We need a 17-inch touch monitor for shop and café tills: a screen on its own tilting counter stand, driven by whatever till computer the customer already has. Plan on 20,000 a year at a factory cost of about $140 with panel, touch sensor and power adapter. Those bought parts eat most of that, so the rest has to be cheap. We're a plastics and sheet-metal shop. Our moulds have no lifters, and assembly is by hand.

The cashier tilts it with one hand and lets go, with no catch to release. It goes from flat (within 2 degrees) to at least 65 degrees, takes 25 N at most at the rim, and the stand mustn't tip while you do it. A firm 10 N tap anywhere on the picture mustn't move it. People use gloves, pens and wet fingers, and spill drinks on the front. Grabbing the rim mustn't press a menu button. With the screen flat, someone will lean on an edge with 40 N: nothing may break or tip. It has to stand on a 10 degree slope at any tilt. No fan, please.

The panel is fixed: 358.5 x 296.5 x 10.5 mm, picture 337.9 x 270.3 mm. So is the adapter, 12 V and 3 A. Tills send VGA or HDMI, plus USB and sound. The VGA plug is the big one, 34 x 16 mm and 60 mm long. Leads should run out of sight and be changed without tools. The head must also fit a standard monitor arm, four M4 threads on a 100 mm square. Keep the stand's footprint within 280 x 280 mm, the head within 430 x 360 x 65 mm, the flat screen no higher than 310 mm, and the whole thing under 7.5 kg with its adapter.

## Design

**What the brief comes down to**

The hard part is a conflict. The head must hold still under a 10 N tap, yet give way to one hand before a light stand tips. Three cases size the hinge and stand:

- Upright, the head's weight hangs in front of the pivot and turns it with about 1.6 N m (3.7 kg, 44 mm).
- A 10 N tap at the bottom of the picture, 115 mm from the pivot, adds 1.15 N m.
- Flat, 40 N on the top edge, 174 mm from the pivot, gives 7 N m.

**Decisions**

1. **The pivot sits behind the middle of the head.** An easel hinged at the bottom edge would be simpler. Flat, though, its hinge would carry 3.7 kg at 160 mm, or 5.8 N m. Behind the middle, the worst weight moment is 1.6 N m.

2. **Friction holds the tilt, and springs carry part of the weight.** Friction alone would need at least 1.6 + 1.15 = 2.75 N m. Pushing the top edge back would then take (2.75 + 1.6) / 0.174 = 25 N, and the stand tips at about 22 N. Two torsion springs therefore carry about 1 N m when the head is upright. They are 1.8 mm wire on a 15 mm mean diameter. Friction can then be 2.5 N m, and the same push slips at about 18 N.

3. **The friction comes from flat washers under disc springs.** On each side, two phosphor-bronze washers squeeze one steel cheek of the upright. That makes four rubbing faces: 4 x 640 N x 0.15 x 6.5 mm = 2.5 N m. Four disc springs a side are pressed 0.64 mm in all, so 0.05 mm of wear costs about 8% of the force. Bought torque hinges would do the job, but blanked washers from our own strip suit the cost aim better. Flats on the 8 mm shaft key the washers and the mount plate's ear to it, so the nut turns with the head and tilting doesn't unscrew it.

4. **Both ends of the tilt stop on steel.** Flat, the mount plates land on a tongue of the upright. Upright, a nose on each stop washer meets the upright's web at 76 degrees, with the play in the keyed fits taken up.

5. **A steel spine carries the load, and the plastic only covers it.** A load-bearing moulded pedestal would save pieces, but it would creep under the hinge's constant 640 N clamp. Instead, a 2.5 mm steel channel stands on a 4 mm steel base plate. The plate weighs about 1.4 kg and is also ballast. A second 4 mm blank of 0.66 kg lies on it round the channel's foot, clamped by the pedestal's screws. Without this ballast plate, a lean on a top corner of the flat screen would tip the stand at about 38 N. Blanking the plates needs no casting, which serves the cost. Eight feet spread to 113 mm each side of the middle, inside the 280 mm footprint.

6. **The plugs set the height.** The ports face the chin from a bay in the back. Plugs standing straight out of the back would add 60 mm to the head's depth. With the head upright they point down at the pedestal. A pivot 203 mm above the counter leaves nearly 100 mm there, enough for a 60 mm plug and the bend of its lead. A pivot 40 mm lower would not leave room for the plug.

7. **Leads run down through the stand.** A 40 mm wide opening under the neck, the inside of the channel and a 46 x 44 mm hole in the base plate pass a VGA plug. The lead is then laid into a slot and leaves under a hook at the tail. No screw is undone.

8. **The arm's threads sit in the steel inside the head.** The electronics shield carries four M4 clinch nuts in dimples that reach through the rear shell. The mount screws clamp steel on steel. Our own stand uses the same four threads, so the head comes off by four screws.

9. **The touch sensor is five-wire resistive.** A capacitive sensor ignores ordinary gloves and plastic pens and is upset by water. A resistive one answers to pressure from anything.

10. **The front is sealed and the back breathes.** A 3 mm closed-cell foam frame is squeezed to 1.9 mm between bezel and sensor. A rubber membrane seals the keys. The 32 slots in the back, each 3.4 x 54 mm, open about 5,800 mm² and face downward when the screen is flat. The unit draws about 20 W.

11. **Keys end flush with the bezel.** A hand round the rim then rests on the bezel around them. Each key sits on a flexing arm and moves 0.55 mm to its click.

12. **The case joint suits moulds without lifters.** Grooves inside the bezel can only be as deep as the rim springs off its core, so they are 0.24 mm. Twelve hooks merely keep the seam from gaping, and four corner screws hold the case. Four more screws fasten the chassis to the bezel and squeeze the foam.

**Making, at 20,000 a year**

- **ABS mouldings:** bezel, rear shell, pedestal, neck cover and back, hinge covers, key strip and cable clip. Main walls are 2.5 mm and drafted. The rear shell needs a slide on each edge for its hooks. Both hinge covers come from one cavity.
- **1 mm galvanised steel, progressive dies:** chassis and shield. Nuts and standoffs are pressed in, so holes stay clear of bends.
- **Mild steel, stamped:** upright 2.5 mm, mount plates 3 mm, base and ballast plates 4 mm. Inside bend radii equal the thickness. The upright is phosphated to hold grease; the others are black zinc plated.
- **Shafts:** cold-headed 23MnB4 with rolled threads, hardened.
- **Washers:** blanked. The steel ones are hardened.
- **Springs:** coiled, one left-handed and one right-handed.
- **Boards:** FR4, reflow and wave soldered, with the sockets at the main board's edge.
- **Foam frame, tape frame and key seal:** cut on steel-rule dies, with webs of 3 mm or more.
- **Bought:** panel, touch sensor, adapter with lead, speakers, sockets, switches, light pipe, disc springs, feet and fasteners.

**Assembly**

1. Stick the feet on the base plate, screw on the upright and the clip, and lay the ballast plate round the upright. Lower the pedestal over them and screw it from below.
2. Build each pivot outward from its shaft and spring. Add the mount plate, disc springs and nut, and set the nut against a torque gauge.
3. Fit the neck cover and back, then the hinge covers.
4. Press nuts and standoffs into chassis and shield. Fit the board, harnesses and shield, then the panel, tape and sensor.
5. Lay the bezel face down. Add the key parts and foam, screw down the display group, connect the harnesses, and close the rear shell.
6. Bolt on the head, thread the lead up through the stand, and calibrate.

**Check against the brief**

- **Tilt range without a catch:** met at the upright end; 76 degrees against 65, held by friction. Flat is 0 degrees by the nominal sizes, but the 2 degrees allowed are only 0.5 mm at the tongue, 15 mm from the pivot. The tolerances of holes and bends must be added up against that.
- **25 N at the rim:** 21 N by calculation, at the chin with the head upright: (2.5 + 0.6) / 0.146. To be tested, since it rests on a friction of 0.15.
- **No tipping while tilting:** to be tested. The closest cases are at the upright head's top edge. A push there slips at about 18 N and would tip at about 22 N. A pull there slips at about 11 N and would tip at about 14 N. Without the ballast plate either margin would be 2 N, too thin for friction that varies with grease and wear. With it, the friction can rise from 2.5 to about 3 N m before the stand tips.
- **10 N tap:** missed as drawn, because of play in the hinge. The worst place is the top of the picture just off flat: 1.55 + about 0.6 = 2.2 N m against 2.5. Within the play on the shafts' flats, 1.7 degrees either way, though, only part of that friction resists, so a tap can rock the head. That fit must be made tighter before release, and the tap then tested.
- **40 N lean:** to be tested. The worst places are the top edge's corners, 152 mm outside the line through the middles of the rear feet. The 6.8 kg on the counter has its centre 100 mm inside that line, so the stand tips at about 6.8 x 9.81 x 100 / 152 = 44 N. The middle of the top edge holds to at least 6.8 x 9.81 x 84 / 91 = 62 N. At the lower edge the hinge slips first, at about 21 N, and the head tilts. That nothing breaks isn't shown: the lean puts about 7 / 0.015 = 470 N on the tongue, and the strength of the mount plates' ears and the head's rim has to be calculated.
- **10 degree slope:** met. The centre of mass is about 150 mm up and 84 mm inside the feet at worst, which gives about 29 degrees.
- **Sizes:** met. Footprint 236 x 253 mm (limit 280 x 280), head 390 x 320 x 58 mm (430 x 360 x 65), flat screen 276 mm high (310).
- **Mass:** met; 7.1 kg with the adapter, under 7.5.
- **Arm threads and lead changes without tools:** met; four M4 on a 100 mm square, and a 34 mm wide VGA plug passes the 40 mm opening.
- **Leads out of sight:** met inside the stand, missed between head and neck, where they show. Question for the buyer: may this loop, which has to flex with the tilt, stay in view, or is hiding it worth another moulding? The model has no such moulding.
- **Grabbing the rim:** to be tested. The keys are flush, but a thumb pressed hard on one could still reach its switch's 1.6 N. The main board's firmware, which isn't part of the model yet, must therefore ignore the keys until the two outer ones are pressed in turn, which costs the user an extra step.
- **Panel and inputs:** the window clears the picture by about 1 mm a side, and there are sockets for VGA, HDMI, USB and sound. The board is to be tested.
- **Adapter:** met; 20 W is 1.7 A of its 3 A.
- **Gloves, pens and wet fingers:** met by the choice of sensor.
- **Spills on the front:** to be tested. The back is not sealed.
- **No fan:** met; temperatures are to be tested.
- **Cost:** not costed; bought parts, material and labour must be priced against the $140 before tools are ordered. The blanked hinge parts, the plates as ballast and the shared hinge-cover cavity serve it. The ballast plate adds 0.66 kg of steel.

Known trade-offs: the hinge can't be made much stiffer, because the stand would tip before it slipped. The seam hooks bite only 0.24 mm. The ferrite hangs on its lead with nothing to guide it; this stays open, and it needs a clip if it catches anywhere in the tilt. The video chip's pin assignment and the switch-on of the panel's 5 V must be checked against data sheets before boards are ordered.

design.py (build123d, millimetres) builds the pieces and their assembly, and ends with product, the parts list, where each made piece names the folder of its shop programs. Its other words: bodies: what moves as one, the first standing still; joins: how the copies of a body hold; joints: a tree, each at 0 in the pose drawn; after: joints that move first; holds_by: the pair that keeps a setting, or hand, or load; stops: copies that meet at the end of a range; springs: their two ends; cables: drawn only; order: each copy with the way it comes from, and how far; show: about six seconds of the product at work; slack: loose by nature, but captive; beside: lies by the product; limbs: a latch, tab or flap that bends as part of its piece; carries: the load of its use; yearly: how many are made in a year; spec: the ratings, loads, sizes and flows of such a product; lead: screwed in along its way. Part 1 of 2:

FILE: design.py
"""17-inch point-of-sale touch monitor on a tilting pedestal."""
import functools
import math

from build123d import *


# The head's pieces are measured from the pivot: z toward the screen, x toward its chin, y along the hinge.
PIVOT_Z, POSE, TILT = 203, 1.5, 76  # height of the pivot; lean as drawn; travel from flat
WALL, DRAFT, SHUT_OFF = 2.5, 1, 3
HEAD_L, HEAD_X, HEAD_R = 320, -14, 8.5
HEAD_W = 390
BACK, SEAM, FRONT = 15, 50, 73
DOME = [  # z, top edge, chin, half width, rounds at the top edge and the chin
    (SEAM, HEAD_X - HEAD_L / 2, HEAD_X + HEAD_L / 2, HEAD_W / 2, 10, 10), (48, -173, 145.5, 194, 11, 10), (46.5, -170, 145, 191, 13, 10),
    (43.5, -164.5, 144.5, 183.5, 17, 10), (37.5, -153, 143, 169, 23, 12), (30.5, -138, 141, 150.5, 30, 14), (25, -122, 139, 135, 34, 16),
    (19, -97, 135.5, 115, 36, 18), (15.5, -76, 131, 98, 34, 18), (BACK, -61, 124, 85, 30, 16)]
LIP_IN, LIP_T, LIP_H = 4, 1.3, 2.5
CATCH_W, CATCH_Z, CATCH_H, CATCH_IN, GROOVE = 10, 7.5, 9.5, 2.2, 0.24  # hooks that keep the seam from gaping between the screws
CATCHES_SIDE, CATCHES_TOP, CATCHES_CHIN = (-80, 0, 80), (-120, -40, 40, 120), (-80, 80)
WELL_D, WELL_IN, WELL_FLOOR = 9.5, 10, 2
VENTS, VENT_PITCH, VENT_W, VENT_L, VENT_X, VENT_Y = 16, 8.1, 3.4, 54, -4.5, 142
RECESS_D, RECESS_X, RECESS_Y, RECESS_Z = 24.5, 108, 150, 38
GRILLE_X, GRILLE_Y, GRILLE_ROWS, GRILLE_HOLE, GRILLE_PITCH = 111, 118.5, 7, 2.6, 3.6
LABEL_X, LABEL_Y, LABEL_L, LABEL_W, LABEL_DEEP = 78, -108, 39, 54, 0.3
BAY_X, BAY_W, BAY_Z = 70, 122, 44.5  # bay for the plugs
SPEAKER_D, SPEAKER_H, SPEAKER_Z = 32, 5, 29
BOSS_D, PILOT, TAPPING_CLEAR, CORE_DRAFT = 7, 2.9, 3.9, 0.6  # for 3.5 tapping screws

# Screen
LCD_L, LCD_W, LCD_T, LCD_X, LCD_HOLES = 296.5, 358.5, 10.5, -20, 140
WINDOW_L, WINDOW_W = 272.5, 340
SENSOR_L, SENSOR_W, SENSOR_T = 293, 356, 2.5
FOAM_T, FOAM_GAP, TAPE_T, FOAM_IN, FOAM_WEB = 3, 1.9, 1, 2, 5
SENSOR_Z = FRONT - WALL - FOAM_GAP - SENSOR_T
LCD_Z = SENSOR_Z - TAPE_T - LCD_T
RIB_T, RIB_H, RIB_PLAY, RIBS_X, RIBS_Y = 1.4, 10, 0.5, (-132, 132), (-150, -95, 95, 150)
REST_L, RESTS_Y = 10, (-18, 18)

# Keys
KEYS, KEY_PITCH, KEY_D, KEY_X, KEY_SCREWS, KEY_BOSS, KEY_PILOT = 5, 18, 6, 136.5, 108, 6, 2.3
KEY_ARM, KEY_PLATE, KEY_FRAME, KEY_POST, KEY_PLAY = 12.5, 1.2, 11.6, 1.6, 0.3
SEAL_T, SEAL_GAP, SEAL_W, SEAL_L, SEAL_HOLE = 0.5, 0.4, 12, 98, 5.6
PCB_T, KEY_BOARD_W, KEY_BOARD_L, LAMP_Y, LAMP_D = 1.6, 13, 142, 61, 2
SWITCH, SWITCH_H, SWITCH_CASE, SWITCH_TRAVEL, PLUNGER_D, PLUNGER_Z = 6, 7, 3.5, 0.25, 3.5, 2.7
KEY_Z = FRONT - WALL - SEAL_GAP
KEY_BOARD_TOP = KEY_Z - KEY_PLATE - KEY_PLAY - SWITCH_H
KEY_SWING = round(math.degrees((KEY_PLAY + SWITCH_TRAVEL) / KEY_ARM), 1)

# Chassis, shield and main board
SHEET = 1
CHASSIS_Z, CHASSIS_X0, CHASSIS_X1, CHASSIS_LIP, SIDE_SCREW_Z = 50, -112, 104, 16, 60
LUG_W, LUG_SLIT, LUG_Y, LUG_END, LUG_Z = 14, 2, 186, 190, 57  # the ends of the chassis's flanges are bent out and screwed to the bezel
LUGS = [(x, y) for x in (CHASSIS_X0 + LUG_W / 2, CHASSIS_X1 - LUG_W / 2) for y in (-LUG_Y, LUG_Y)]
BEADS_X, BEAD_L, BEAD_W, BEAD_H = (-85, 25), 190, 8, 2.5
CHASSIS_WINDOWS, CHASSIS_WINDOW, SHEET_CORNER = [(x, y) for x in (-30, 66) for y in (-125, 125)], (56, 80, 6), 3
SHIELD_X0, PORT_X, SHIELD_W, SHIELD_FOOT, PORT_W, PORT_TOP = -64, 65, 128, 14, 120, 47  # upright, the ports are 99 from the pedestal: a 60 plug and the bend of its lead
SHIELD_SCREWS, SEAT_D, SEAT_H = [(x, y) for x in (-48, 48) for y in (-72, 72)], 10, 2.5  # raised seats keep the tips of these screws 4 from the LCD module
SEAT_Z = CHASSIS_Z - SEAT_H
BOARD_L, BOARD_W, BOARD_X, HEADERS_X, STANDOFF = 120, 120, 3, -54, 8
PANEL_Y, HEADERS = -21, {"Backlight": -43.5, "Keys": 6, "Speaker L": 17, "Speaker R": 25.5, "Touch sensor": 43.5}
BOARD_HOLES = [(x, y) for x in (-55, 40) for y in (-56, 56)]
BOARD_Z = CHASSIS_Z + SHEET - STANDOFF
PARTS_Z = BOARD_Z - PCB_T  # the parts hang from here, toward the back
DC_Y, VGA_Y, HDMI_Y, AUDIO_Y, USB_Y, DC_AXIS, VGA_AXIS = -44, -21, 8, 30, 46, 6.5, 6.25
PORTS = [(HDMI_Y, 3.3, 16.5, 7.5, 1), (USB_Y, 5.5, 13.5, 12.5, 1)]  # HDMI type A, USB type B: y, axis over the board, width, height, corner
DC_MOUTH, VGA_FACE = PORT_X - SHEET - 0.5, PORT_X - SHEET
VGA_POSTS, VGA_CUT, VGA_SLANT, VGA_CORNER, JACK_THREAD, JACK_L = 25, (19.6, 11), 10, 2.5, 2.85, 5  # D-sub shell E behind the plate, jack screws 4-40 UNC
ROUND_PORTS = [(DC_Y, DC_AXIS, 10.5), (AUDIO_Y, 2.8, 8.5), *((VGA_Y + a * VGA_POSTS / 2, VGA_AXIS, 3.2) for a in (-1, 1))]  # barrel plug 5.5 x 2.5, 3.5 jack, jack screws: y, axis, hole
VESA, DIMPLE_D, DIMPLE_H = 100, 12, 3  # VESA MIS-D, M4; the shield's dimples reach through the rear shell, so the mount screws clamp steel only
SHIELD_Z = BACK + DIMPLE_H
CLINCH_M3, CLINCH_M4, M3_CLEAR, M4_CLEAR = 4.2, 5.4, 3.4, 4.5

# Hinge
STEEL, PLATE_T = 2.5, 3
PLATE, PLATE_R, EAR_R, EAR_RELIEF, PLATE_GAP, MOUNT_HOLE = 115, 4, 10, 3, 10, 5
PLATE_Z = BACK - PLATE_T
SHAFT_D, SHAFT_FLATS, SHAFT_HEAD, SHAFT_HEAD_H, SHAFT_KEYED, SHAFT_L, THREAD, KEYED_PLAY = 8, 6, 11.2, 16.5, 20.5, 28.5, 6, 0.15
FLANGE_D, FLANGE_T = 16, 2  # on the end of the shaft's head
THREAD_BLANK, UNDERCUT_D, UNDERCUT_L, LEAD_IN = 5.35, 4.7, 1, 0.5
LASH = math.degrees(math.asin((SHAFT_FLATS + KEYED_PLAY) / SHAFT_D) - math.asin(SHAFT_FLATS / SHAFT_D))  # how far a piece turns on the flats before they bear
WASHER_D, FRICTION_T, WASHER_T, STOP_T, STOP_NOSE, STOP_ARM = 18, 1, 2.5, 2, 2, 10
DISCS, DISC_OD, DISC_ID, DISC_T, DISC_FITTED = 4, 16, 8.2, 0.9, 1.09  # DIN 2093 A 16, 1.25 high when free: 640 N as fitted, 2.5 N m of friction, which slips before the stand tips
WIRE, COIL_D, COIL_PITCH, COILS, SPRING_LEG, SPRING_PRELOAD = 1.8, 15, 2.15, 5, 30, 5  # together the two springs carry 1 of the 1.6 N m that the upright head weighs
HOOK_ARM, HOOK_R, HOOK_L, HOOK_HOLE = 11, 4, 4, 2.5
CHEEK_Y, CHEEK_R, WEB_X, TONGUE_W, PIVOT_HOLE = 39, 9, -15, 60, 8.2
STOP_Y = CHEEK_Y - STEEL - FRICTION_T - WASHER_T - STOP_T
EAR_Y = CHEEK_Y + FRICTION_T + WASHER_T + PLATE_T
DISCS_END = EAR_Y + DISCS * DISC_FITTED
NOSE = Vector(WEB_X + STEEL + STOP_NOSE, -STOP_ARM).rotate(Axis.Z, TILT - 2 * LASH)  # it lags behind the head by two keyed fits
COVER, COVER_Z, COVER_WALL, KNUCKLE_R, KNUCKLE_BLEND, COVER_SEAM, COVER_WINDOW = 120, 9.5, 2, 18, 8, 0.1, 21.5
COVER_W, KNUCKLE_STEP, KNUCKLE_Z = 127, 1, 1
COVER_SCREW_X, COVER_SCREW_Y = 48, 30
LEAD_WAY, LEAD_WAY_X = 40, 30  # the leads' way through covers and pedestal passes a VGA plug of 34 x 16
PLATE_SIDE = [(LEAD_WAY_X - 3, PLATE_GAP / 2), (LEAD_WAY_X - 3, LEAD_WAY / 2 + 3), (PLATE / 2, LEAD_WAY / 2 + 3), (PLATE / 2, PLATE / 2)]
NECK_R, NECK_W, NECK_DROP, NECK_WALL, NECK_EDGE, NECK_ARCH, NECK_FLARE = 11.3, 82.8, 31, 1.6, 2.5, 8, 2.5
NECK_SCREWS, NECK_BOSS_X, NECK_WELL = [(-6, -5), (6, -5)], -2, 7.6  # y and z; where the back's bosses meet the cover's wells

# The stand's pieces are measured from the counter under the pivot.
FOOT_D, FOOT_H, BASE_T = 18, 6, 4
BASE_TOP, PEDESTAL_TOP, SPLAY = FOOT_H + BASE_T, 182, 3
SKIRT = [  # rows from the rim up; x, y, z and round of the tail, the heel, the wing's rear corner, middle and front corner, and the nose; the far side mirrors the near one
    [(-98.5, 65, 6, 10), (-74.5, 79, 6, 12), (-51, 140, 6, 4), (25, 140, 6, 60), (110, 140, 6, 4), (131.5, 44, 6, 30)],
    [(-96, 61, 12, 14), (-73, 80, 9, 16), (-47.5, 139, 17.5, 4), (25, 139, 18, 60), (107, 139, 15.5, 4), (129.5, 50, 19, 30)],
    [(-87.5, 54, 18.5, 16), (-70, 81, 17, 20), (-43.5, 138, 25, 4), (25, 138, 29, 60), (94, 138, 29.5, 4), (119.5, 54, 34.5, 30)],
    [(-76, 49, 26, 16), (-68, 81, 27, 17), (-30, 128, 36, 22), (25.5, 140, 31.5, 60), (79, 132, 36.5, 12), (102.5, 52, 43.5, 30)],
    [(-69, 44, 35, 16), (-66.5, 76, 35.5, 15), (-38, 106, 41.5, 26), (14, 112, 37, 60), (63.5, 110, 39, 25), (74, 44, 44, 30)],
    [(-65.5, 40, 48, 14), (-65, 65, 48.5, 14), (-52, 87, 50.5, 20), (-3, 92, 47.5, 60), (48, 92, 48.5, 24), (57.5, 37, 51, 30)],
    [(-60.5, 39, 68, 10), (-60.5, 57, 68, 12), (-56, 78, 68, 16), (-10.5, 79, 61, 60), (36, 82, 69.5, 24), (42, 30, 66.5, 30)]]
COLUMN = [  # z, x of its back and its front, half width, corner round
    (88, -54.5, 30, 76.5, 12), (108, -49.5, 24, 74.5, 10), (130, -43, 20, 72.5, 10), (154, -37, 17.5, 70.5, 10), (167, -33.5, 16, 69.5, 10),
    (175.5, -31.5, 12, 68.5, 10), (180.5, -30, 5, 67, 9), (181.5, -27, -2, 63.5, 7), (PEDESTAL_TOP, -23, -8, 59, 5)]
WING_X, WING_Y, WING_BOW, WING_DRAFT = 68, 126.5, 900, 4  # the face that ends each wing: where it is widest, its radius in plan, its draft; its edge is left sharp
BAND = [  # the raised band down the front: z, x of its face, half width
    (FOOT_H, 137.5, 62), (16, 136, 61.5), (27, 131, 61), (39, 121, 60.5), (48, 106.5, 60), (51.5, 89, 59.5), (52.5, 67, 59), (57.5, 52.5, 58.5),
    (69, 41, 58), (82, 33.5, 57.5), (96, 22, 57)]
SILL_Z, SILL_R, NOTCH_PLAY = 146, 14, 0.6
PEDESTAL_SCREWS = [(x, y) for x in (-30, 72) for y in (-106, 106)]
FEET = [(x, side * y) for x, y in ((93, 113), (123, 42), (-47, 105), (-83, 50)) for side in (-1, 1)]
CLIP_W, CLIP_X, CLIP_DRAFT, CHANNEL_L, CHANNEL_WALL = 28, -66, 2, 36, 1.5  # the clip closes the end of a channel between the tail's two lobes
CLIP_WALL, CLIP_LEAN, CLIP_POST_H, CLIP_ARCH = 2, 0.6, 12, (11, 18)
BASE_OUTLINE = [(-92, 57, 10), (-70, 77, 20), (-55, 114, 6), (0, 120.5, 60), (55, 123, 60), (108.5, 122, 5), (123.5, 56, 4), (133, 55, 6)]  # x, y, round
BASE_SLOT = [(22, 22, 6), (-24, 22, 6), (-24, CLIP_ARCH[0] / 2, 4), (CLIP_X, CLIP_ARCH[0] / 2, 2), (CLIP_X, CLIP_W / 2 + WALL, 2), (BASE_OUTLINE[0][0], CLIP_W / 2 + WALL, 3)]  # plugs drop through the hole, and their leads are laid into the slot
BASE_SIDE = BASE_SLOT + BASE_OUTLINE
BALLAST_SIDE, BALLAST_R = [(48, 62), (-42, 62), (-42, 114), (100, 114)], 5  # the ballast plate is as thick as the base plate and lies on it, round the upright
UPRIGHT_FOOT, UPRIGHT_X0, UPRIGHT_X1, UPRIGHT_KNEE = 58, -7, 44, 135
UPRIGHT_SCREWS = [(x, y) for x in (0, 36) for y in (-51, 51)]
CLIP_POSTS, TIE_HOLES = ([(x, y) for y in (-12, 12)] for x in (-59, -45))
CLIP_TOP, CLIP_KNEE = 44, 5  # height of the hook's root, and the round of its knee
CLIP_HOOK = [(CLIP_X + 2, CLIP_TOP), (-86, 35), (-93, 23.5)]  # root, knee and tip, outside and inside
CLIP_UNDER = [(CLIP_X, CLIP_TOP - 3.5), (-84.5, 33), (-90.5, 23.5)]
LEAD_D, FERRITE_D, FERRITE_L, FERRITE_AT, FERRITE_LEAN = 3.2, 13, 28, (68, -12, 186.5), 12.5
ADAPTER, ADAPTER_AT = (50, 110, 32), (-45, 225)

UP = (Align.CENTER, Align.CENTER, Align.MIN)
CORNERS = [(HEAD_X + a * (HEAD_L / 2 - WELL_IN), b * (HEAD_W / 2 - WELL_IN)) for a in (-1, 1) for b in (-1, 1)]
VESA_HOLES = [(a * VESA / 2, b * VESA / 2) for a in (-1, 1) for b in (-1, 1)]
COVER_SCREWS = [(a * COVER_SCREW_X, b * COVER_SCREW_Y) for a in (-1, 1) for b in (-1, 1)]
KEYS_Y = [(k - (KEYS - 1) / 2) * KEY_PITCH for k in range(KEYS)]
SIDE_SCREWS_X = (LCD_X - LCD_HOLES / 2, LCD_X + LCD_HOLES / 2)
CATCHES = {  # for each edge of the head, by the way it faces: the places on the seam, with x pointing outward
    **{name: [Location((HEAD_X + a * HEAD_L / 2, y, SEAM), 90 - 90 * a) for y in places] for name, a, places in (("+X", 1, CATCHES_CHIN), ("-X", -1, CATCHES_TOP))},
    **{name: [Location((HEAD_X + x, a * HEAD_W / 2, SEAM), 90 * a) for x in CATCHES_SIDE] for name, a in (("+Y", 1), ("-Y", -1))}}


def level(z, x=0, y=0):
    return Plane.XY.shift_origin((x, y, 0)).offset(z)


def both_sides(x, y):
    return [(x, -y), (x, y)]


def sculpted(rows, wall=0.0, past=3.0):
    """A smooth body along rails that the rows steer. A row is the corners (x, y, z, round) of one side; the first and the last are level. With wall: the room inside, which runs past the first row."""
    net = [[Vector(x, side * y, z) for side in (1, -1) for x, y, z, _ in half[::side]] for half in rows]
    start, end, last, count = net[0][0].Z, net[-1][0].Z, len(rows) - 1, len(net[0])
    up, rings = math.copysign(1, end - start), []
    for i, half in enumerate(rows):
        corners, ring = [], []
        for j, p in enumerate(net[i]):
            rise = sum(((net[k + 1][j] - net[k][j]).normalized() for k in (max(i - 1, 0), min(i, last - 1))), Vector()) / 2
            a, b = (side.cross(rise).normalized() * up for side in (p - net[i][j - 1], net[i][(j + 1) % count] - p))
            p += (a + b) * (wall / (1 + a.dot(b)) / rise.length)
            if wall and i == 0:
                p += rise * ((start - up * past - p.Z) / rise.Z)
            corners.append(Vector(p.X, p.Y, end - up * wall) if i == last else p)
        for j, (p, (*_, reach)) in enumerate(zip(corners, half + half[::-1])):
            ways = corners[j - 1] - p, corners[(j + 1) % count] - p
            a, b = (p + way.normalized() * min(max(reach - wall, 1), 0.48 * way.length) for way in ways)
            ring += [a, (a + b + p * 2) / 4, b]
        rings.append(ring)
    rails = [Edge.make_bspline(points, [0, 0, *range(last), last - 1, last - 1], 2) for points in zip(*rings)]
    faces = [Face.make_surface_from_curves(rails[j - 1], rails[j]) for j in range(0, len(rails), 3)]
    faces += [Shell.make_loft([Wire(r) for r in rails[j:j + 3]]).face() for j in range(0, len(rails), 3)]
    ends = [Face(Wire([e for f in faces for e in f.edges() if abs(e.center().Z - ring[0].Z) < 1e-4])) for ring in (rings[0], rings[-1])]
    return Solid(Shell(faces + ends))


def bent_section(corners, t):
    """The section of sheet t thick along these corners of its middle line, bent to an inside radius of t."""
    with BuildSketch() as section:
        with BuildLine():
            FilletPolyline(*corners, radius=1.5 * t)
        trace(line_width=t)
    return section.sketch


def bosses(plane, places, height, d=BOSS_D, pilot=PILOT):
    """Cored bosses for tapping screws, from their mouths on the plane to the wall that carries them."""
    with BuildPart() as tubes:
        for size, taper, mode in ((d, -CORE_DRAFT, Mode.ADD), (pilot, CORE_DRAFT, Mode.SUBTRACT)):
            with BuildSketch(plane), Locations(places):
                Circle(size / 2)
            extrude(amount=height, taper=taper, mode=mode)
    return tubes.part


def keyed_section(play=0.0):
    with BuildSketch() as section:
        Circle((SHAFT_D + play) / 2)
        Rectangle(2 * SHAFT_D, SHAFT_FLATS + play, mode=Mode.INTERSECT)
    return section.sketch


def head_outline(inset=0.0):
    with BuildSketch() as outline, Locations((HEAD_X, 0)):
        RectangleRounded(HEAD_L - 2 * inset, HEAD_W - 2 * inset, HEAD_R - inset)
    return outline.sketch


# ---------------------------------------------------------------- head

def catch():
    """A hook on the rear shell's lip. Its barb springs 0.2 against the floor of a groove in the bezel, so it bears whatever the play."""
    face = LIP_T - LIP_IN - 0.15
    with BuildPart() as hook:
        with BuildSketch(level(LIP_H)):
            Rectangle(2 * LIP_IN, CATCH_W)
        extrude(amount=CATCH_H, taper=DRAFT)
        with BuildSketch(Plane.XZ):
            Polygon((-LIP_IN, 0), (face, 0), (face, CATCH_Z), (-CATCH_IN, CATCH_Z), (-CATCH_IN, CATCH_Z + 0.4), (face - 0.1, CATCH_H), (-LIP_IN, CATCH_H), align=None)
        extrude(amount=CATCH_W, both=True, mode=Mode.INTERSECT)
    return hook.part


def catch_groove():
    """No deeper than the rim springs over the core as it is pushed out, since the mould has no lifters."""
    wall = -WALL - CATCH_Z * math.tan(math.radians(DRAFT))
    with BuildPart() as groove:
        with BuildSketch(Plane.XZ):
            Polygon((wall - 1, CATCH_Z - 0.7), (wall + GROOVE, CATCH_Z), (wall + GROOVE - 0.05, CATCH_H + 0.5), (wall - 1, CATCH_H + 1), align=None)
        extrude(amount=CATCH_W / 2 + 1, both=True)
    return groove.part

def make_bezel():
    inside = FRONT - WALL
    rim, cavity, groove = head_outline(), head_outline(WALL), catch_groove()
    with BuildPart() as bezel:
        with BuildSketch(level(SEAM)):
            add(rim)
        extrude(amount=FRONT - SEAM, taper=DRAFT)
        fillet(bezel.edges().group_by(Axis.Z)[-1], 1)
        with BuildSketch(level(SEAM)):
            add(cavity)
        extrude(amount=inside - SEAM, taper=DRAFT, mode=Mode.SUBTRACT)
        with BuildSketch(level(inside, LCD_X)):
            RectangleRounded(WINDOW_L, WINDOW_W, 1)
        extrude(amount=WALL, taper=-25, mode=Mode.SUBTRACT)
        with BuildSketch(level(inside)):  # ribs that place the LCD module
            for x0, x1 in ((HEAD_X - HEAD_L / 2 + 2, LCD_X - LCD_L / 2 - RIB_PLAY), (LCD_X + LCD_L / 2 + RIB_PLAY, HEAD_X + HEAD_L / 2 - 2)):
                with Locations([((x0 + x1) / 2, y) for y in RIBS_Y]):
                    Rectangle(x1 - x0, RIB_T)
            y0, y1 = LCD_W / 2 + RIB_PLAY, HEAD_W / 2 - 2
            with Locations([p for x in RIBS_X for p in both_sides(LCD_X + x, (y0 + y1) / 2)]):
                Rectangle(RIB_T, y1 - y0)
        extrude(amount=-RIB_H, taper=0.6)
        with Locations(*CATCHES.values()):
            add(groove, mode=Mode.SUBTRACT)
        add(bosses(level(SEAM), CORNERS, inside - SEAM))
        add(bosses(level(LUG_Z), LUGS, inside - LUG_Z))
        add(bosses(level(KEY_BOARD_TOP), both_sides(KEY_X, KEY_SCREWS / 2), inside - KEY_BOARD_TOP, KEY_BOSS, KEY_PILOT))
        with BuildSketch(level(inside)):  # keys and pilot lamp
            with Locations([(KEY_X, y) for y in KEYS_Y]):
                Circle(KEY_D / 2 + 0.4)
            with Locations((KEY_X, LAMP_Y)):
                Circle(LAMP_D / 2)
        extrude(amount=WALL, taper=-DRAFT, mode=Mode.SUBTRACT)
    return bezel.part


@functools.cache
def dome(wall=0.0):
    return sculpted([[(x0, half, z, r0), (x1, half, z, r1)] for z, x0, x1, half, r0, r1 in (DOME[2:] if wall else DOME)], wall, past=8)

def shell_pockets(wall=0.0):
    """What is sunk into the rear shell from outside: plug bay, round recesses and screw wells. With wall: what stands round them inside."""
    with BuildPart() as pockets:
        with BuildSketch(level(BAY_Z + wall, BAY_X + wall / 3)):
            Rectangle(HEAD_L / 3, BAY_W + 2 * wall, align=(Align.MIN, Align.CENTER))
        extrude(amount=-40, taper=-SHUT_OFF)
        for places, d, z in ((both_sides(RECESS_X, RECESS_Y), RECESS_D, RECESS_Z), (CORNERS, WELL_D, SEAM - WELL_FLOOR)):
            thin = wall * WELL_FLOOR / WALL
            with BuildSketch(level(z + thin)), Locations(places):
                Circle(d / 2 + thin)
            extrude(amount=-20, taper=-DRAFT)
    return pockets.part


def shell_room(wall=WALL):
    opening = head_outline(LIP_IN * wall / WALL)
    with BuildPart() as room:
        with BuildSketch(level(SEAM + LIP_H)):
            add(opening)
        extrude(amount=-FRONT + BACK, taper=DRAFT)
        add(dome(wall), mode=Mode.INTERSECT)
        add(shell_pockets(wall), mode=Mode.SUBTRACT)
    return room.part


def shell_rests():
    """The ribs on which the rim of the LCD module and the middle of the key board lie."""
    with BuildPart() as rests:
        with BuildSketch(level(LCD_Z, LCD_X)):
            with Locations([(2.5 - LCD_L / 2, y) for y in RIBS_Y] + [((LCD_L - REST_L) / 2, y) for y in RESTS_Y]):
                Rectangle(REST_L, RIB_T - 0.2)
            with Locations([p for x in RIBS_X for p in both_sides(x, (LCD_W - REST_L) / 2)]):
                Rectangle(RIB_T - 0.2, REST_L)
        with BuildSketch(level(KEY_BOARD_TOP - PCB_T)), Locations([(KEY_X, y) for y in RESTS_Y]):
            Rectangle(REST_L - 2, RIB_T - 0.2)
        extrude(amount=-20, taper=-CORE_DRAFT)
    return rests.part


def make_rear_shell():
    grilles, lip, rests, hook = both_sides(GRILLE_X, GRILLE_Y), head_outline(LIP_IN - LIP_T), shell_rests(), catch()
    with BuildPart() as room:
        add(shell_room())
        add(rests, mode=Mode.SUBTRACT)
        with BuildSketch(level(SHIELD_Z)), Locations(VESA_HOLES):  # pads under the shield
            Circle(DIMPLE_D)
        extrude(amount=-WALL, taper=-SHUT_OFF, mode=Mode.SUBTRACT)
        with BuildSketch(level(SPEAKER_Z)), Locations(grilles):  # speaker seats
            Circle(SPEAKER_D / 2)
        seats = extrude(amount=-BACK, taper=-DRAFT, mode=Mode.PRIVATE)
        with BuildSketch(level(SPEAKER_Z)), Locations(grilles):
            Circle(SPEAKER_D / 2 - 1.4)
        add(seats - extrude(amount=-BACK, taper=DRAFT, mode=Mode.PRIVATE), mode=Mode.SUBTRACT)
    with BuildPart() as label_seat:
        with Locations((LABEL_X, LABEL_Y, 0)):
            Box(LABEL_L, LABEL_W, SEAM - LIP_IN, align=UP)
        add(Pos(0, 0, LABEL_DEEP) * dome(), mode=Mode.SUBTRACT)
    with BuildPart() as shell:
        add(dome())
        with BuildSketch(level(SEAM)):
            add(lip)
        extrude(amount=LIP_H, taper=3 * DRAFT)
        add(rests.split(level(SEAM)))
        add([room.part, shell_pockets(), label_seat.part], mode=Mode.SUBTRACT)
        with BuildSketch():
            with Locations(both_sides(VENT_X, VENT_Y)), GridLocations(VENT_PITCH, 0, VENTS, 1):
                RectangleRounded(VENT_W, VENT_L, 1)
            holes = sorted(GridLocations(GRILLE_PITCH, GRILLE_PITCH, GRILLE_ROWS, GRILLE_ROWS).local_locations, key=lambda p: p.position.length)[:-4]  # a square without its corners
            with Locations(grilles), Locations(holes):
                Circle(GRILLE_HOLE / 2)
            with Locations(CORNERS + COVER_SCREWS):
                Circle(TAPPING_CLEAR / 2 + 0.3)
        extrude(amount=SEAM, mode=Mode.SUBTRACT)
        with Locations([(x, y, SHIELD_Z) for x, y in VESA_HOLES]):  # seats for the shield's dimples
            CounterSinkHole(DIMPLE_D / 2 + 1.7, DIMPLE_D / 2 + DIMPLE_H + 0.3, counter_sink_angle=90)
        with Locations(*CATCHES.values()):
            add(hook)
    return shell.part


def screen_frame(t):
    with BuildPart() as frame:
        with BuildSketch():
            RectangleRounded(WINDOW_L + 2 * (FOAM_IN + FOAM_WEB), WINDOW_W + 2 * (FOAM_IN + FOAM_WEB), 2)
            RectangleRounded(WINDOW_L + 2 * FOAM_IN, WINDOW_W + 2 * FOAM_IN, 1, mode=Mode.SUBTRACT)
        extrude(amount=t)
    return frame.part


def make_foam_frame():
    """Closed-cell EPDM sponge, 20 kPa as squeezed: it keeps spills out. The four screws in the chassis's lugs draw the bezel down on it."""
    return screen_frame(FOAM_T)


def make_tape_frame():
    """Firm double-sided foam tape that bonds the touch sensor to the LCD module."""
    return screen_frame(TAPE_T)


def make_key_seal():
    """A rubber membrane between bezel and key strip; its holes are stretched over the caps."""
    with BuildPart() as seal:
        with BuildSketch():
            RectangleRounded(SEAL_W, SEAL_L, 2)
            with Locations([(0, y) for y in KEYS_Y]):
                Circle(SEAL_HOLE / 2, mode=Mode.SUBTRACT)
        extrude(amount=SEAL_T)
    return seal.part


def make_key_strip():
    """Its origin is where its middle lies against the key seal. The caps end flush with the bezel, so a hand that tilts the head works no key."""
    height, bar = KEY_Z - KEY_BOARD_TOP, 1.4
    with BuildPart() as strip:
        with BuildSketch():  # two rails that stand on the key board
            with GridLocations(KEY_FRAME - bar, 0, 2, 1):
                Rectangle(bar, KEY_SCREWS)
        extrude(amount=-height, taper=DRAFT)
        with BuildSketch(), Locations(both_sides(0, KEY_SCREWS / 2)):  # collars round the bosses
            Circle(KEY_BOSS / 2 + 0.2 + bar)
        extrude(amount=-height, taper=DRAFT)
        with BuildSketch():
            with Locations(both_sides(0, KEY_SCREWS / 2)):
                Rectangle(KEY_FRAME, KEY_BOSS)
            with Locations([(0, y - KEY_ARM - bar / 2) for y in KEYS_Y]):  # the arms' roots
                Rectangle(KEY_FRAME - bar, bar)
            with Locations([(0, y) for y in KEYS_Y]):
                Circle(KEY_D / 2)
            with Locations([(0, y - KEY_ARM / 2) for y in KEYS_Y]):
                Rectangle(2, KEY_ARM)
        extrude(amount=-KEY_PLATE)
        with BuildSketch(), Locations([(0, y) for y in KEYS_Y]):
            Circle(KEY_D / 2)
        extrude(amount=FRONT - KEY_Z, taper=2 * DRAFT)
        fillet(strip.edges().group_by(Axis.Z)[-1], 0.6)
        with BuildSketch(), Locations(both_sides(0, KEY_SCREWS / 2)):
            Circle(KEY_BOSS / 2 + 0.25)
        extrude(amount=-height, taper=-DRAFT, mode=Mode.SUBTRACT)
        with BuildSketch(level(-KEY_PLATE)), Locations([(0, y) for y in KEYS_Y]):  # each cap is cored round the post that presses its switch
            Circle(KEY_D / 2 - 1.1)
            Circle(KEY_POST / 2, mode=Mode.SUBTRACT)
        extrude(amount=FRONT - KEY_Z, taper=DRAFT, mode=Mode.SUBTRACT)
    return strip.part


def bare_board(length, width, holes, d):
    with BuildPart() as board:
        with BuildSketch():
            RectangleRounded(length, width, 2)
            with Locations(holes):
                Circle(d / 2, mode=Mode.SUBTRACT)
        extrude(amount=PCB_T)
    return board.part


def make_key_board():
    return bare_board(KEY_BOARD_W, KEY_BOARD_L, both_sides(0, KEY_SCREWS / 2), 3.2)


def make_main_board():
    with BuildPart() as board:
        add(bare_board(BOARD_L, BOARD_W, BOARD_HOLES, 3.2))
        with BuildSketch():  # for the legs of the VGA, line-in and DC sockets
            with Locations((BOARD_L / 2 - 3.9, -VGA_Y)), GridLocations(0, VGA_POSTS, 1, 2):
                Circle(1.6)
            with Locations((BOARD_L / 2 - 5, -AUDIO_Y)), GridLocations(7, 0, 2, 1):
                Circle(0.75)
            with Locations((BOARD_L / 2 - 10.2, -DC_Y)):
                with GridLocations(6, 0, 2, 1):
                    SlotOverall(3, 1, rotation=90)
                with Locations((0, 4.7)):
                    SlotOverall(3, 1)
        extrude(amount=PCB_T, mode=Mode.SUBTRACT)
    return board.part


def make_chassis():
    y, z, top, lug = (LCD_W + SHEET) / 2, CHASSIS_Z + SHEET / 2, CHASSIS_Z + CHASSIS_LIP, LUG_Z - SHEET / 2
    middle, length = (CHASSIS_X0 + CHASSIS_X1) / 2, CHASSIS_X1 - CHASSIS_X0
    hat = bent_section([(-LUG_END, lug), (-y, lug), (-y, z), (y, z), (y, lug), (LUG_END, lug)], SHEET)
    flanges = bent_section([(-y, top), (-y, z), (y, z), (y, top)], SHEET)
    with BuildPart() as chassis:
        with BuildSketch(Plane.YZ.offset(middle)):
            add(hat)
        extrude(amount=length / 2, both=True)
        corners = chassis.edges().filter_by(Axis.Z).group_by(Axis.Y)
        fillet(corners[0] + corners[-1], SHEET_CORNER)
        with Locations((middle, 0, LUG_Z - 3 * SHEET)):
            Box(length - 2 * LUG_W, HEAD_W, CHASSIS_LIP, align=UP, mode=Mode.SUBTRACT)
        with BuildSketch(Plane.YZ.offset(middle)):
            add(flanges)
        extrude(amount=length / 2 - LUG_W - LUG_SLIT, both=True)
        fillet(chassis.edges().filter_by(Axis.Y).group_by(Axis.Z)[-1], SHEET_CORNER)
        with Locations(LUGS):
            Hole(TAPPING_CLEAR / 2)
        with BuildSketch(level(CHASSIS_Z)), Locations(CHASSIS_WINDOWS):
            RectangleRounded(*CHASSIS_WINDOW)
        extrude(amount=SHEET, mode=Mode.SUBTRACT)
        for start, mode in ((CHASSIS_Z + SHEET, Mode.ADD), (CHASSIS_Z, Mode.SUBTRACT)):  # stiffening beads
            with BuildSketch(level(start)), Locations([(x, 0) for x in BEADS_X]):
                RectangleRounded(BEAD_W + 2 * BEAD_H, BEAD_L + 2 * BEAD_H, 2 + BEAD_H)
            extrude(amount=BEAD_H, taper=45, mode=mode)
        for start, mode in ((CHASSIS_Z, Mode.ADD), (CHASSIS_Z + SHEET, Mode.SUBTRACT)):  # seats for the shield
            with BuildSketch(level(start)), Locations(SHIELD_SCREWS):
                Circle(SEAT_D / 2 + SEAT_H)
            extrude(amount=-SEAT_H, taper=45, mode=mode)
        with Locations([(x, y, CHASSIS_Z) for x, y in SHIELD_SCREWS] + [(BOARD_X + x, -y, CHASSIS_Z) for x, y in BOARD_HOLES]):
            Hole(CLINCH_M3 / 2)
        with Locations([Location((x, 0, SIDE_SCREW_Z), (90, 0, 0)) for x in SIDE_SCREWS_X]):
            Hole(M3_CLEAR / 2)
    return chassis.part


def make_shield():
    y, top, foot = (SHIELD_W - SHEET) / 2, SHIELD_Z + SHEET / 2, SEAT_Z - SHEET / 2
    toe, edge = SHIELD_W / 2 + SHIELD_FOOT, PORT_X - 2 * SHEET
    hat = bent_section([(-toe, foot), (-y, foot), (-y, top), (y, top), (y, foot), (toe, foot)], SHEET)
    port_plate = bent_section([(edge - 1, top), (PORT_X - SHEET / 2, top), (PORT_X - SHEET / 2, PORT_TOP)], SHEET)
    with BuildSketch() as d_shape:
        Trapezoid(*VGA_CUT, 90 - VGA_SLANT)
        fillet(vertices(), VGA_CORNER)
    with BuildPart() as shield:
        with BuildSketch(Plane.YZ.offset(SHIELD_X0)):
            add(hat)
        extrude(amount=edge - SHIELD_X0, dir=(1, 0, 0))
        corners = shield.edges().filter_by(Axis.Z).group_by(Axis.Y)
        fillet(corners[0] + corners[-1], SHEET_CORNER)
        with BuildSketch(Plane.XZ):
            add(port_plate)
        extrude(amount=PORT_W / 2, both=True)
        fillet(shield.edges().filter_by(Axis.X).filter_by_position(Axis.Z, PORT_TOP - 0.1, PORT_TOP + 0.1), SHEET_CORNER)
        with BuildSketch(Plane.YZ.offset(PORT_X)):
            for at, axis, w, h, r in PORTS:
                with Locations((at, PARTS_Z - axis)):
                    RectangleRounded(w, h, r)
            for at, axis, d in ROUND_PORTS:
                with Locations((at, PARTS_Z - axis)):
                    Circle(d / 2)
            with Locations((VGA_Y, PARTS_Z - VGA_AXIS)):
                add(d_shape.sketch)
        extrude(amount=-SHEET, mode=Mode.SUBTRACT)
        for start, mode in ((SHIELD_Z, Mode.ADD), (SHIELD_Z + SHEET, Mode.SUBTRACT)):  # dimples for the mount nuts
            with BuildSketch(level(start)), Locations(VESA_HOLES):
                Circle(DIMPLE_D / 2 + DIMPLE_H)
            extrude(amount=-DIMPLE_H, taper=45, mode=mode)
        with Locations(VESA_HOLES):
            Hole(CLINCH_M4 / 2)
        with Locations(SHIELD_SCREWS):
            Hole(M3_CLEAR / 2 + 0.3)
    return shield.part


# ---------------------------------------------------------------- hinge

def make_mount_plate():
    """One for each pivot. It is stacked on its shaft like a washer, and the play in its mount holes takes up the width of the upright."""
    y, z, root = EAR_Y - PLATE_T / 2, PLATE_Z + PLATE_T / 2, EAR_Y - 2 * PLATE_T
    section, keyed = bent_section([(root - 2 * PLATE_T, z), (y, z), (y, 0)], PLATE_T), keyed_section(KEYED_PLAY)
    with BuildPart() as plate:
        with BuildSketch(level(PLATE_Z)):
            Polygon(*PLATE_SIDE, *[(-x, y) for x, y in PLATE_SIDE[::-1]], align=None)
            fillet(vertices(), PLATE_R)
            with Locations((0, root + PLATE / 2 - PLATE_T)):  # the ear is bent out of this notch
                RectangleRounded(2 * (EAR_R + EAR_RELIEF), PLATE, 1.4, mode=Mode.SUBTRACT)
            with Locations(VESA_HOLES):
                Circle(MOUNT_HOLE / 2, mode=Mode.SUBTRACT)
            with Locations(COVER_SCREWS):  # M3
                Circle(1.5, mode=Mode.SUBTRACT)
        extrude(amount=PLATE_T)
        with BuildSketch(Plane.YZ):
            add(section)
        extrude(amount=EAR_R, both=True)
        with BuildSketch(Plane.XZ.offset(-EAR_Y)):
            Circle(EAR_R)
        extrude(amount=PLATE_T)
        with BuildSketch(Plane.XZ):
            add(keyed)
        extrude(amount=-EAR_Y, mode=Mode.SUBTRACT)
    return plate.part


def knuckle(wall=0.0):
    """The side outline of a hinge cover: its floor blends into the round knuckle. With wall: the room inside."""
    r, floor = KNUCKLE_R - wall, COVER_Z + wall * (PLATE_Z - COVER_Z) / COVER_WALL
    with BuildSketch() as outline:
        with BuildLine():
            FilletPolyline((r, KNUCKLE_Z), (r, floor), (COVER, floor), radius=KNUCKLE_BLEND + wall)
            Polyline((COVER, floor), (COVER, BACK), (-r, BACK), (-r, KNUCKLE_Z))
            ThreePointArc((-r, KNUCKLE_Z), (0, KNUCKLE_Z - r), (r, KNUCKLE_Z))
        make_face()
    return outline.sketch


def cover_body(wall=0.0):
    """The tray with the knuckle stepped in from its rim, and the leads' way through its end. With wall: the room inside."""
    outline = knuckle(wall)
    with BuildPart() as body:
        with BuildSketch(level(BACK)):
            RectangleRounded(COVER - 2 * wall, COVER_W - 2 * wall, PLATE_R + COVER_WALL - wall)
            with Locations((LEAD_WAY_X - wall, 0)):
                RectangleRounded(COVER, LEAD_WAY + 2 * wall, PLATE_R + wall, align=(Align.MIN, Align.CENTER), mode=Mode.SUBTRACT)
        extrude(amount=-BACK - KNUCKLE_R - 1, taper=0.6)
        with BuildSketch(Plane.XZ):
            add(outline)
        extrude(amount=COVER, both=True, mode=Mode.INTERSECT)
        with BuildSketch(level(PLATE_Z if wall else COVER_Z)), Locations(both_sides(0, COVER_W / 2 - wall)):
            Rectangle(COVER, 2 * KNUCKLE_STEP)
        extrude(amount=-BACK - KNUCKLE_R, taper=-0.6, mode=Mode.SUBTRACT)
    return body.part


def cover_trim():
    """What is taken from the whole tray to leave one hinge cover: the other half, and the neck's window."""
    with BuildPart() as trim:
        with BuildSketch(level(BACK)):
            with Locations((COVER_SEAM, 0)):
                Rectangle(COVER, 2 * COVER, align=(Align.MAX, Align.CENTER))
            Rectangle(2 * COVER_WINDOW, NECK_W + 1)
        extrude(amount=-BACK - KNUCKLE_R - 1, taper=-0.6)
    return trim.part


def make_hinge_cover():
    outer, inner, trim = cover_body(), cover_body(COVER_WALL), cover_trim()
    with BuildPart() as cover:
        add(outer)
        add([inner, trim], mode=Mode.SUBTRACT)
        with Locations(both_sides(VESA / 2, VESA / 2)):  # room for the heads of the mount screws
            Hole(4.25)
        with Locations([Location((x, y, COVER_Z), (180, 0, 0)) for x, y in both_sides(COVER_SCREW_X, COVER_SCREW_Y)]):
            CounterSinkHole(M3_CLEAR / 2 + 0.2, 3.4, counter_sink_angle=90)
    return cover.part

def make_shaft():
    """Its long head is the arbor of a balance spring, and ends in a flange that keeps the spring's hook in the stop washer; its flats key the washer under the nut while the disc springs are still free, and an undercut lets the nut run up to them."""
    keyed = keyed_section()
    with BuildPart() as shaft:
        Cylinder(SHAFT_D / 2, SHAFT_KEYED, align=UP)
        chamfer(shaft.edges().sort_by(Axis.Z)[-1], LEAD_IN)
        with BuildSketch():
            add(keyed)
        extrude(amount=SHAFT_KEYED, mode=Mode.INTERSECT)
        Cylinder(SHAFT_HEAD / 2, SHAFT_HEAD_H, align=(Align.CENTER, Align.CENTER, Align.MAX))
        with Locations((0, 0, -SHAFT_HEAD_H - FLANGE_T)):
            Cylinder(FLANGE_D / 2, FLANGE_T, align=UP)
        fillet([edge for edge in shaft.edges().filter_by(GeomType.CIRCLE) if edge.radius > SHAFT_D / 2 + 1], 0.5)
        with Locations((0, 0, SHAFT_KEYED)):
            Cylinder(UNDERCUT_D / 2, UNDERCUT_L, align=UP)
        with Locations((0, 0, SHAFT_KEYED + UNDERCUT_L)):
            Cylinder(THREAD / 2, SHAFT_L - SHAFT_KEYED - UNDERCUT_L, align=UP)  # M6
        chamfer(shaft.edges().sort_by(Axis.Z)[-1], 0.6)
    return shaft.part


def keyed_washer(t):
    keyed = keyed_section(KEYED_PLAY)
    with BuildPart() as washer:
        with BuildSketch():
            Circle(WASHER_D / 2)
            add(keyed, mode=Mode.SUBTRACT)
        extrude(amount=t)
    return washer.part


def make_friction_washer():
    return keyed_washer(FRICTION_T)


def make_washer():
    """Hardened and keyed: one backs each friction washer, one lies under the nut. When the ear turns in its play, the greased disc springs slip on each other with half of what the nut holds."""
    return keyed_washer(WASHER_T)


def make_stop_washer():
    """Its nose meets the upright's web when the head is tilted right up, and its hole takes the hook of a balance spring."""
    keyed, spread = keyed_section(KEYED_PLAY), math.degrees(math.acos((WASHER_D / 2 - STOP_NOSE) / NOSE.length))
    left, ahead, right = (NOSE.normalized().rotate(Axis.Z, angle) for angle in (spread, 0, -spread))
    with BuildPart() as washer:
        with BuildSketch():
            with BuildLine():
                hub = ThreePointArc([v * WASHER_D / 2 for v in (left, -ahead, right)])
                tip = ThreePointArc([NOSE + v * STOP_NOSE for v in (left, ahead, right)])
                Line(hub @ 0, tip @ 0)
                Line(hub @ 1, tip @ 1)
            make_face()
            add(keyed, mode=Mode.SUBTRACT)
            with Locations(ahead * HOOK_ARM):
                Circle(HOOK_HOLE / 2, mode=Mode.SUBTRACT)
        extrude(amount=STOP_T)
    return washer.part

def spring_path():
    """Leg, coils, arm, bend and hook of the near balance spring. The leg's tip bears on the upright's web; z = 0 is the stop washer's inner face."""
    r, tip, eye = COIL_D / 2, Vector(WEB_X + STEEL + WIRE / 2, -SPRING_LEG).rotate(Axis.Z, POSE - 2 * LASH), NOSE.normalized() * HOOK_ARM
    start, end = (math.degrees(math.atan2(p.Y, p.X) + side * math.acos(r / p.length)) for p, side in ((tip, -1), (eye, 1)))
    height, top = COIL_PITCH * (COILS + (start - end) % 360 / 360), Vector(0, 0, 0.5 - HOOK_R)
    coils = Pos(top) * Pos(0, 0, -height) * Rot(0, 0, start) * Edge.make_helix(COIL_PITCH, height, r, lefthand=True)
    eye += top
    knee, heel = eye - (eye - coils @ 1).normalized() * HOOK_R, eye + Vector(0, 0, HOOK_R)
    return [Edge.make_line(tip + Vector(0, 0, top.Z - height), coils @ 0), coils, Edge.make_line(coils @ 1, knee),
            Edge.make_tangent_arc(knee, eye - knee, heel), Edge.make_line(heel, heel + Vector(0, 0, HOOK_L - 0.5))]


def make_near_spring():
    path = Wire(spring_path())
    with BuildPart() as spring:
        with BuildSketch(Plane(path @ 0, z_dir=path % 0)):
            Circle(WIRE / 2)
        sweep(path=path)
    return spring.part


def make_far_spring():
    return make_near_spring().mirror(Plane.XY)


def neck_body(wall=0.0):
    r = NECK_R - wall
    with BuildPart() as body:
        with BuildSketch(Plane.YZ.offset(WEB_X)), Locations((0, -NECK_DROP - wall)):
            Rectangle(NECK_W - 2 * wall, NECK_DROP + wall + r, align=(Align.CENTER, Align.MIN))
        extrude(amount=r - WEB_X, taper=0.6)
        fillet(body.edges().filter_by(Axis.Y).group_by(Axis.X)[-1].sort_by(Axis.Z)[-1], r - 0.3)
        if not wall:  # room for the bends of the mount plate's ears
            sides = body.faces().sort_by(Axis.Y)
            fillet([edge for edge in sides[0].edges() + sides[-1].edges() if edge.center().X > WEB_X + 1], NECK_EDGE)
    return body.part


def neck_wells(wall=0.0):
    """The wells for the neck's screws, which open to the front, under the screen. With wall: what stands round them inside."""
    with BuildPart() as wells:
        with BuildSketch(Plane.YZ.offset(NECK_BOSS_X + NECK_WALL - wall)), Locations(NECK_SCREWS):
            Circle(NECK_WELL / 2 + 0.7 * wall)
        extrude(amount=NECK_R - NECK_BOSS_X, taper=-DRAFT)
    return wells.part


def make_neck_cover():
    outer, inner = neck_body(), neck_body(NECK_WALL) - neck_wells(NECK_WALL)
    with BuildPart() as cover:
        add(outer)
        add([inner, neck_wells()], mode=Mode.SUBTRACT)
        with BuildSketch(*[Plane.XZ.offset(side * NECK_W / 2) for side in (-1, 1)]):  # slots for the friction washers
            Circle(WASHER_D / 2 + 0.3)
            Polygon((0, -WASHER_D / 2 - 0.3), (0, WASHER_D / 2 + 0.3), (WEB_X, WASHER_D / 2 + 0.5), (WEB_X, -WASHER_D / 2 - 0.5), align=None)
        extrude(amount=2 * NECK_WALL, both=True, mode=Mode.SUBTRACT)
        with BuildSketch(Plane.YZ.offset(WEB_X)), Locations((0, NECK_R)):  # notch for the upright's tongue
            Rectangle(TONGUE_W + 1, 4 * NECK_WALL)
        extrude(amount=STEEL, mode=Mode.SUBTRACT)
        with BuildSketch(Plane.YZ), Locations((0, -NECK_DROP)):  # the top of the leads' opening
            RectangleRounded(LEAD_WAY, 2 * NECK_ARCH, NECK_ARCH - 1)
        extrude(amount=NECK_R, mode=Mode.SUBTRACT)
        with BuildSketch(Plane.YZ.offset(NECK_BOSS_X)), Locations(NECK_SCREWS):
            Circle(TAPPING_CLEAR / 2)
        extrude(amount=NECK_WALL, mode=Mode.SUBTRACT)
    return cover.part


def make_neck_back():
    """It closes the neck on the customer's side and flares onto the pedestal. Its bosses pass through the upright's web."""
    x, foot = WEB_X - NECK_WALL, PEDESTAL_TOP - PIVOT_Z + 0.3
    with BuildPart() as back:
        with BuildSketch(Plane.XZ):
            with BuildLine():
                Polyline((x, foot + 1 + NECK_FLARE), (x, NECK_R), (WEB_X, NECK_R), (WEB_X, foot), (x - NECK_FLARE, foot + 0.1), (x - NECK_FLARE, foot + 1))
                RadiusArc((x, foot + 1 + NECK_FLARE), (x - NECK_FLARE, foot + 1), NECK_FLARE + 0.1)
            make_face()
        extrude(amount=NECK_W, both=True)
        with BuildSketch(Plane.YZ.offset(WEB_X)), Locations((0, NECK_R)):
            RectangleRounded(NECK_W, NECK_R + NECK_DROP, NECK_EDGE, align=(Align.CENTER, Align.MAX))
        extrude(amount=-NECK_R, taper=DRAFT, mode=Mode.INTERSECT)
        add(bosses(Plane.YZ.offset(NECK_BOSS_X), NECK_SCREWS, WEB_X - NECK_BOSS_X))
    return back.part


# ---------------------------------------------------------------- stand

def make_upright():
    x, y, z, knee = WEB_X + STEEL / 2, CHEEK_Y - STEEL / 2, BASE_TOP + STEEL / 2, BASE_TOP + 2 * STEEL
    channel = bent_section([(UPRIGHT_X1, -y), (x, -y), (x, y), (UPRIGHT_X1, y)], STEEL)
    feet = [bent_section([(side * y, knee + 1), (side * y, z), (side * UPRIGHT_FOOT, z)], STEEL) for side in (-1, 1)]
    with BuildPart() as upright:
        with BuildSketch(level(knee)):
            add(channel)
        extrude(amount=PIVOT_Z, dir=(0, 0, 1))
        with BuildSketch(Plane.XZ):  # the cheeks' outline
            with BuildLine():
                Polyline((0, PIVOT_Z + CHEEK_R), (WEB_X, PIVOT_Z + CHEEK_R), (WEB_X, knee), (UPRIGHT_X1, knee), (UPRIGHT_X1, knee + 2 * STEEL), (CHEEK_R, UPRIGHT_KNEE), (CHEEK_R, PIVOT_Z))
                RadiusArc((0, PIVOT_Z + CHEEK_R), (CHEEK_R, PIVOT_Z), CHEEK_R)
            make_face()
            with Locations((0, PIVOT_Z)):
                Circle(PIVOT_HOLE / 2, mode=Mode.SUBTRACT)
        extrude(amount=CHEEK_Y, both=True, mode=Mode.INTERSECT)
        with BuildSketch(Plane.YZ.offset(UPRIGHT_X0)):
            add(feet)
        extrude(amount=UPRIGHT_X1 - UPRIGHT_X0, dir=(1, 0, 0))
        corners = upright.edges().filter_by(Axis.Z).group_by(Axis.Y)
        fillet(corners[0] + corners[-1], SHEET_CORNER)
        with BuildSketch(Plane.YZ.offset(WEB_X)), Locations((0, PIVOT_Z)):  # the mount plate rests on this tongue when the screen is flat
            RectangleRounded(TONGUE_W, 2 * PLATE_Z, 1.5)
        extrude(amount=STEEL)
        with BuildSketch(Plane.YZ.offset(WEB_X)), Locations((0, PIVOT_Z)), Locations(NECK_SCREWS):
            Circle(NECK_WELL / 2)
        extrude(amount=STEEL, mode=Mode.SUBTRACT)
        with Locations(UPRIGHT_SCREWS):
            Hole(M4_CLEAR / 2 + 0.5)
    return upright.part


def make_base_plate():
    corners = [(x, -y, r) for x, y, r in BASE_SIDE] + BASE_SIDE[::-1]
    with BuildPart() as plate:
        with BuildSketch():
            Polygon(*[(x, y) for x, y, _ in corners], align=None)
            for x, y, r in corners:
                fillet(vertices().sort_by_distance((x, y, 0))[0], r)
            with Locations(PEDESTAL_SCREWS + CLIP_POSTS + TIE_HOLES):
                Circle(M4_CLEAR / 2, mode=Mode.SUBTRACT)
            with Locations(UPRIGHT_SCREWS):  # M4
                Circle(2, mode=Mode.SUBTRACT)
        extrude(amount=BASE_T)
    return plate.part


def make_ballast_plate():
    """It keeps the stand from tipping when someone leans on a corner of the flat screen. The pedestal's screws clamp it."""
    with BuildPart() as plate:
        with BuildSketch():
            Polygon(*[(x, -y) for x, y in BALLAST_SIDE], *BALLAST_SIDE[::-1], align=None)
            fillet(vertices(), BALLAST_R)
            with Locations(PEDESTAL_SCREWS):
                Circle(M4_CLEAR / 2, mode=Mode.SUBTRACT)
        extrude(amount=BASE_T)
    return plate.part


@functools.cache
def pedestal_body(wall=0.0):
    splay = math.tan(math.radians(SPLAY))  # the sides spread toward the front; widths are taken 20 ahead of the pivot
    column = [[(back, 0.5 * half, z, 10), (back, 0.7 * half, z, 12), *[(x, half + (x - 20) * splay, z, r) for x in (back, (back + front) / 2, front)], (front, 0.4 * half, z, 30)]
              for z, back, front, half, r in COLUMN]
    with BuildPart() as wing_ends:
        with BuildSketch(level(FOOT_H)):
            Rectangle(WING_BOW / 3, WING_BOW / 3)
            for side in (-1, 1):
                with Locations((WING_X, side * (WING_Y - WING_BOW))):
                    Circle(WING_BOW - wall, mode=Mode.INTERSECT)
        extrude(amount=PEDESTAL_TOP, taper=WING_DRAFT)
        extrude(wing_ends.faces().sort_by(Axis.Z)[0], FOOT_H)
    return (sculpted(SKIRT + column, wall) & wing_ends.part) + sculpted([[(0, half, z, 3), (x, half, z, 3)] for z, x, half in BAND], wall)


def pedestal_openings():
    """The notch for the neck, and the leads' opening under it."""
    notch_z = PIVOT_Z - NECK_DROP - NOTCH_PLAY
    with BuildPart() as openings:
        with BuildSketch(level(notch_z, WEB_X)):
            RectangleRounded(60, NECK_W + 2 * NOTCH_PLAY, 1, align=(Align.MIN, Align.CENTER))
        extrude(amount=PEDESTAL_TOP - notch_z + 1, taper=-SHUT_OFF)
        with BuildSketch(Plane.YZ), Locations((0, SILL_Z)):
            Trapezoid(LEAD_WAY, PEDESTAL_TOP - SILL_Z, 90 - SHUT_OFF, rotation=180, align=(Align.CENTER, Align.MAX))
            fillet(vertices().group_by(Axis.Y)[0], SILL_R)
        extrude(amount=40)
    return openings.part


def channel(play=0.0):
    """The room that the cable clip takes between the tail's lobes."""
    with BuildPart() as room:
        with BuildSketch(level(0, CLIP_X)):
            Rectangle(2 * CHANNEL_L, CLIP_W + 2 * play)
        extrude(amount=CLIP_TOP + play, taper=CLIP_DRAFT)
    return room.part


def make_pedestal():
    body, inside = pedestal_body(), pedestal_body(WALL)
    with BuildPart() as room:
        add(inside)
        add(bosses(level(BASE_TOP + BASE_T), PEDESTAL_SCREWS, 35), mode=Mode.SUBTRACT)  # they stand on the ballast plate
        with BuildSketch(level(0, CLIP_X - 0.5)):  # the channel's walls
            Rectangle(CHANNEL_L, CLIP_W + 2 * CHANNEL_WALL, align=(Align.MAX, Align.CENTER))
        extrude(amount=CLIP_TOP, taper=-CORE_DRAFT, mode=Mode.SUBTRACT)
    with BuildPart() as pedestal:
        add(body)
        add([room.part, pedestal_openings(), channel(0.2)], mode=Mode.SUBTRACT)
    return pedestal.part


def under_hook():
    """The room under the cable clip's hook, and the arch through its back by which the leads come out."""
    tip, foot = CLIP_UNDER[-1], (CLIP_X + CLIP_LEAN, BASE_TOP)
    with BuildPart() as room:
        with BuildSketch(Plane.XZ):
            with BuildLine():
                FilletPolyline(CLIP_UNDER, radius=CLIP_KNEE - CLIP_WALL)
                Polyline(tip, (2 * tip[0], tip[1]), (2 * tip[0], BASE_TOP), foot, CLIP_UNDER[0])
            make_face()
        extrude(amount=2 * CLIP_W, both=True)
        with BuildSketch(Plane.YZ.offset(CLIP_X - 1)), Locations((0, BASE_TOP)):
            Trapezoid(*CLIP_ARCH, 90 - SHUT_OFF, align=(Align.CENTER, Align.MIN))
            fillet(vertices().group_by(Axis.Y)[-1], CLIP_KNEE - CLIP_WALL)
        extrude(amount=2 * CLIP_WALL)
    return room.part
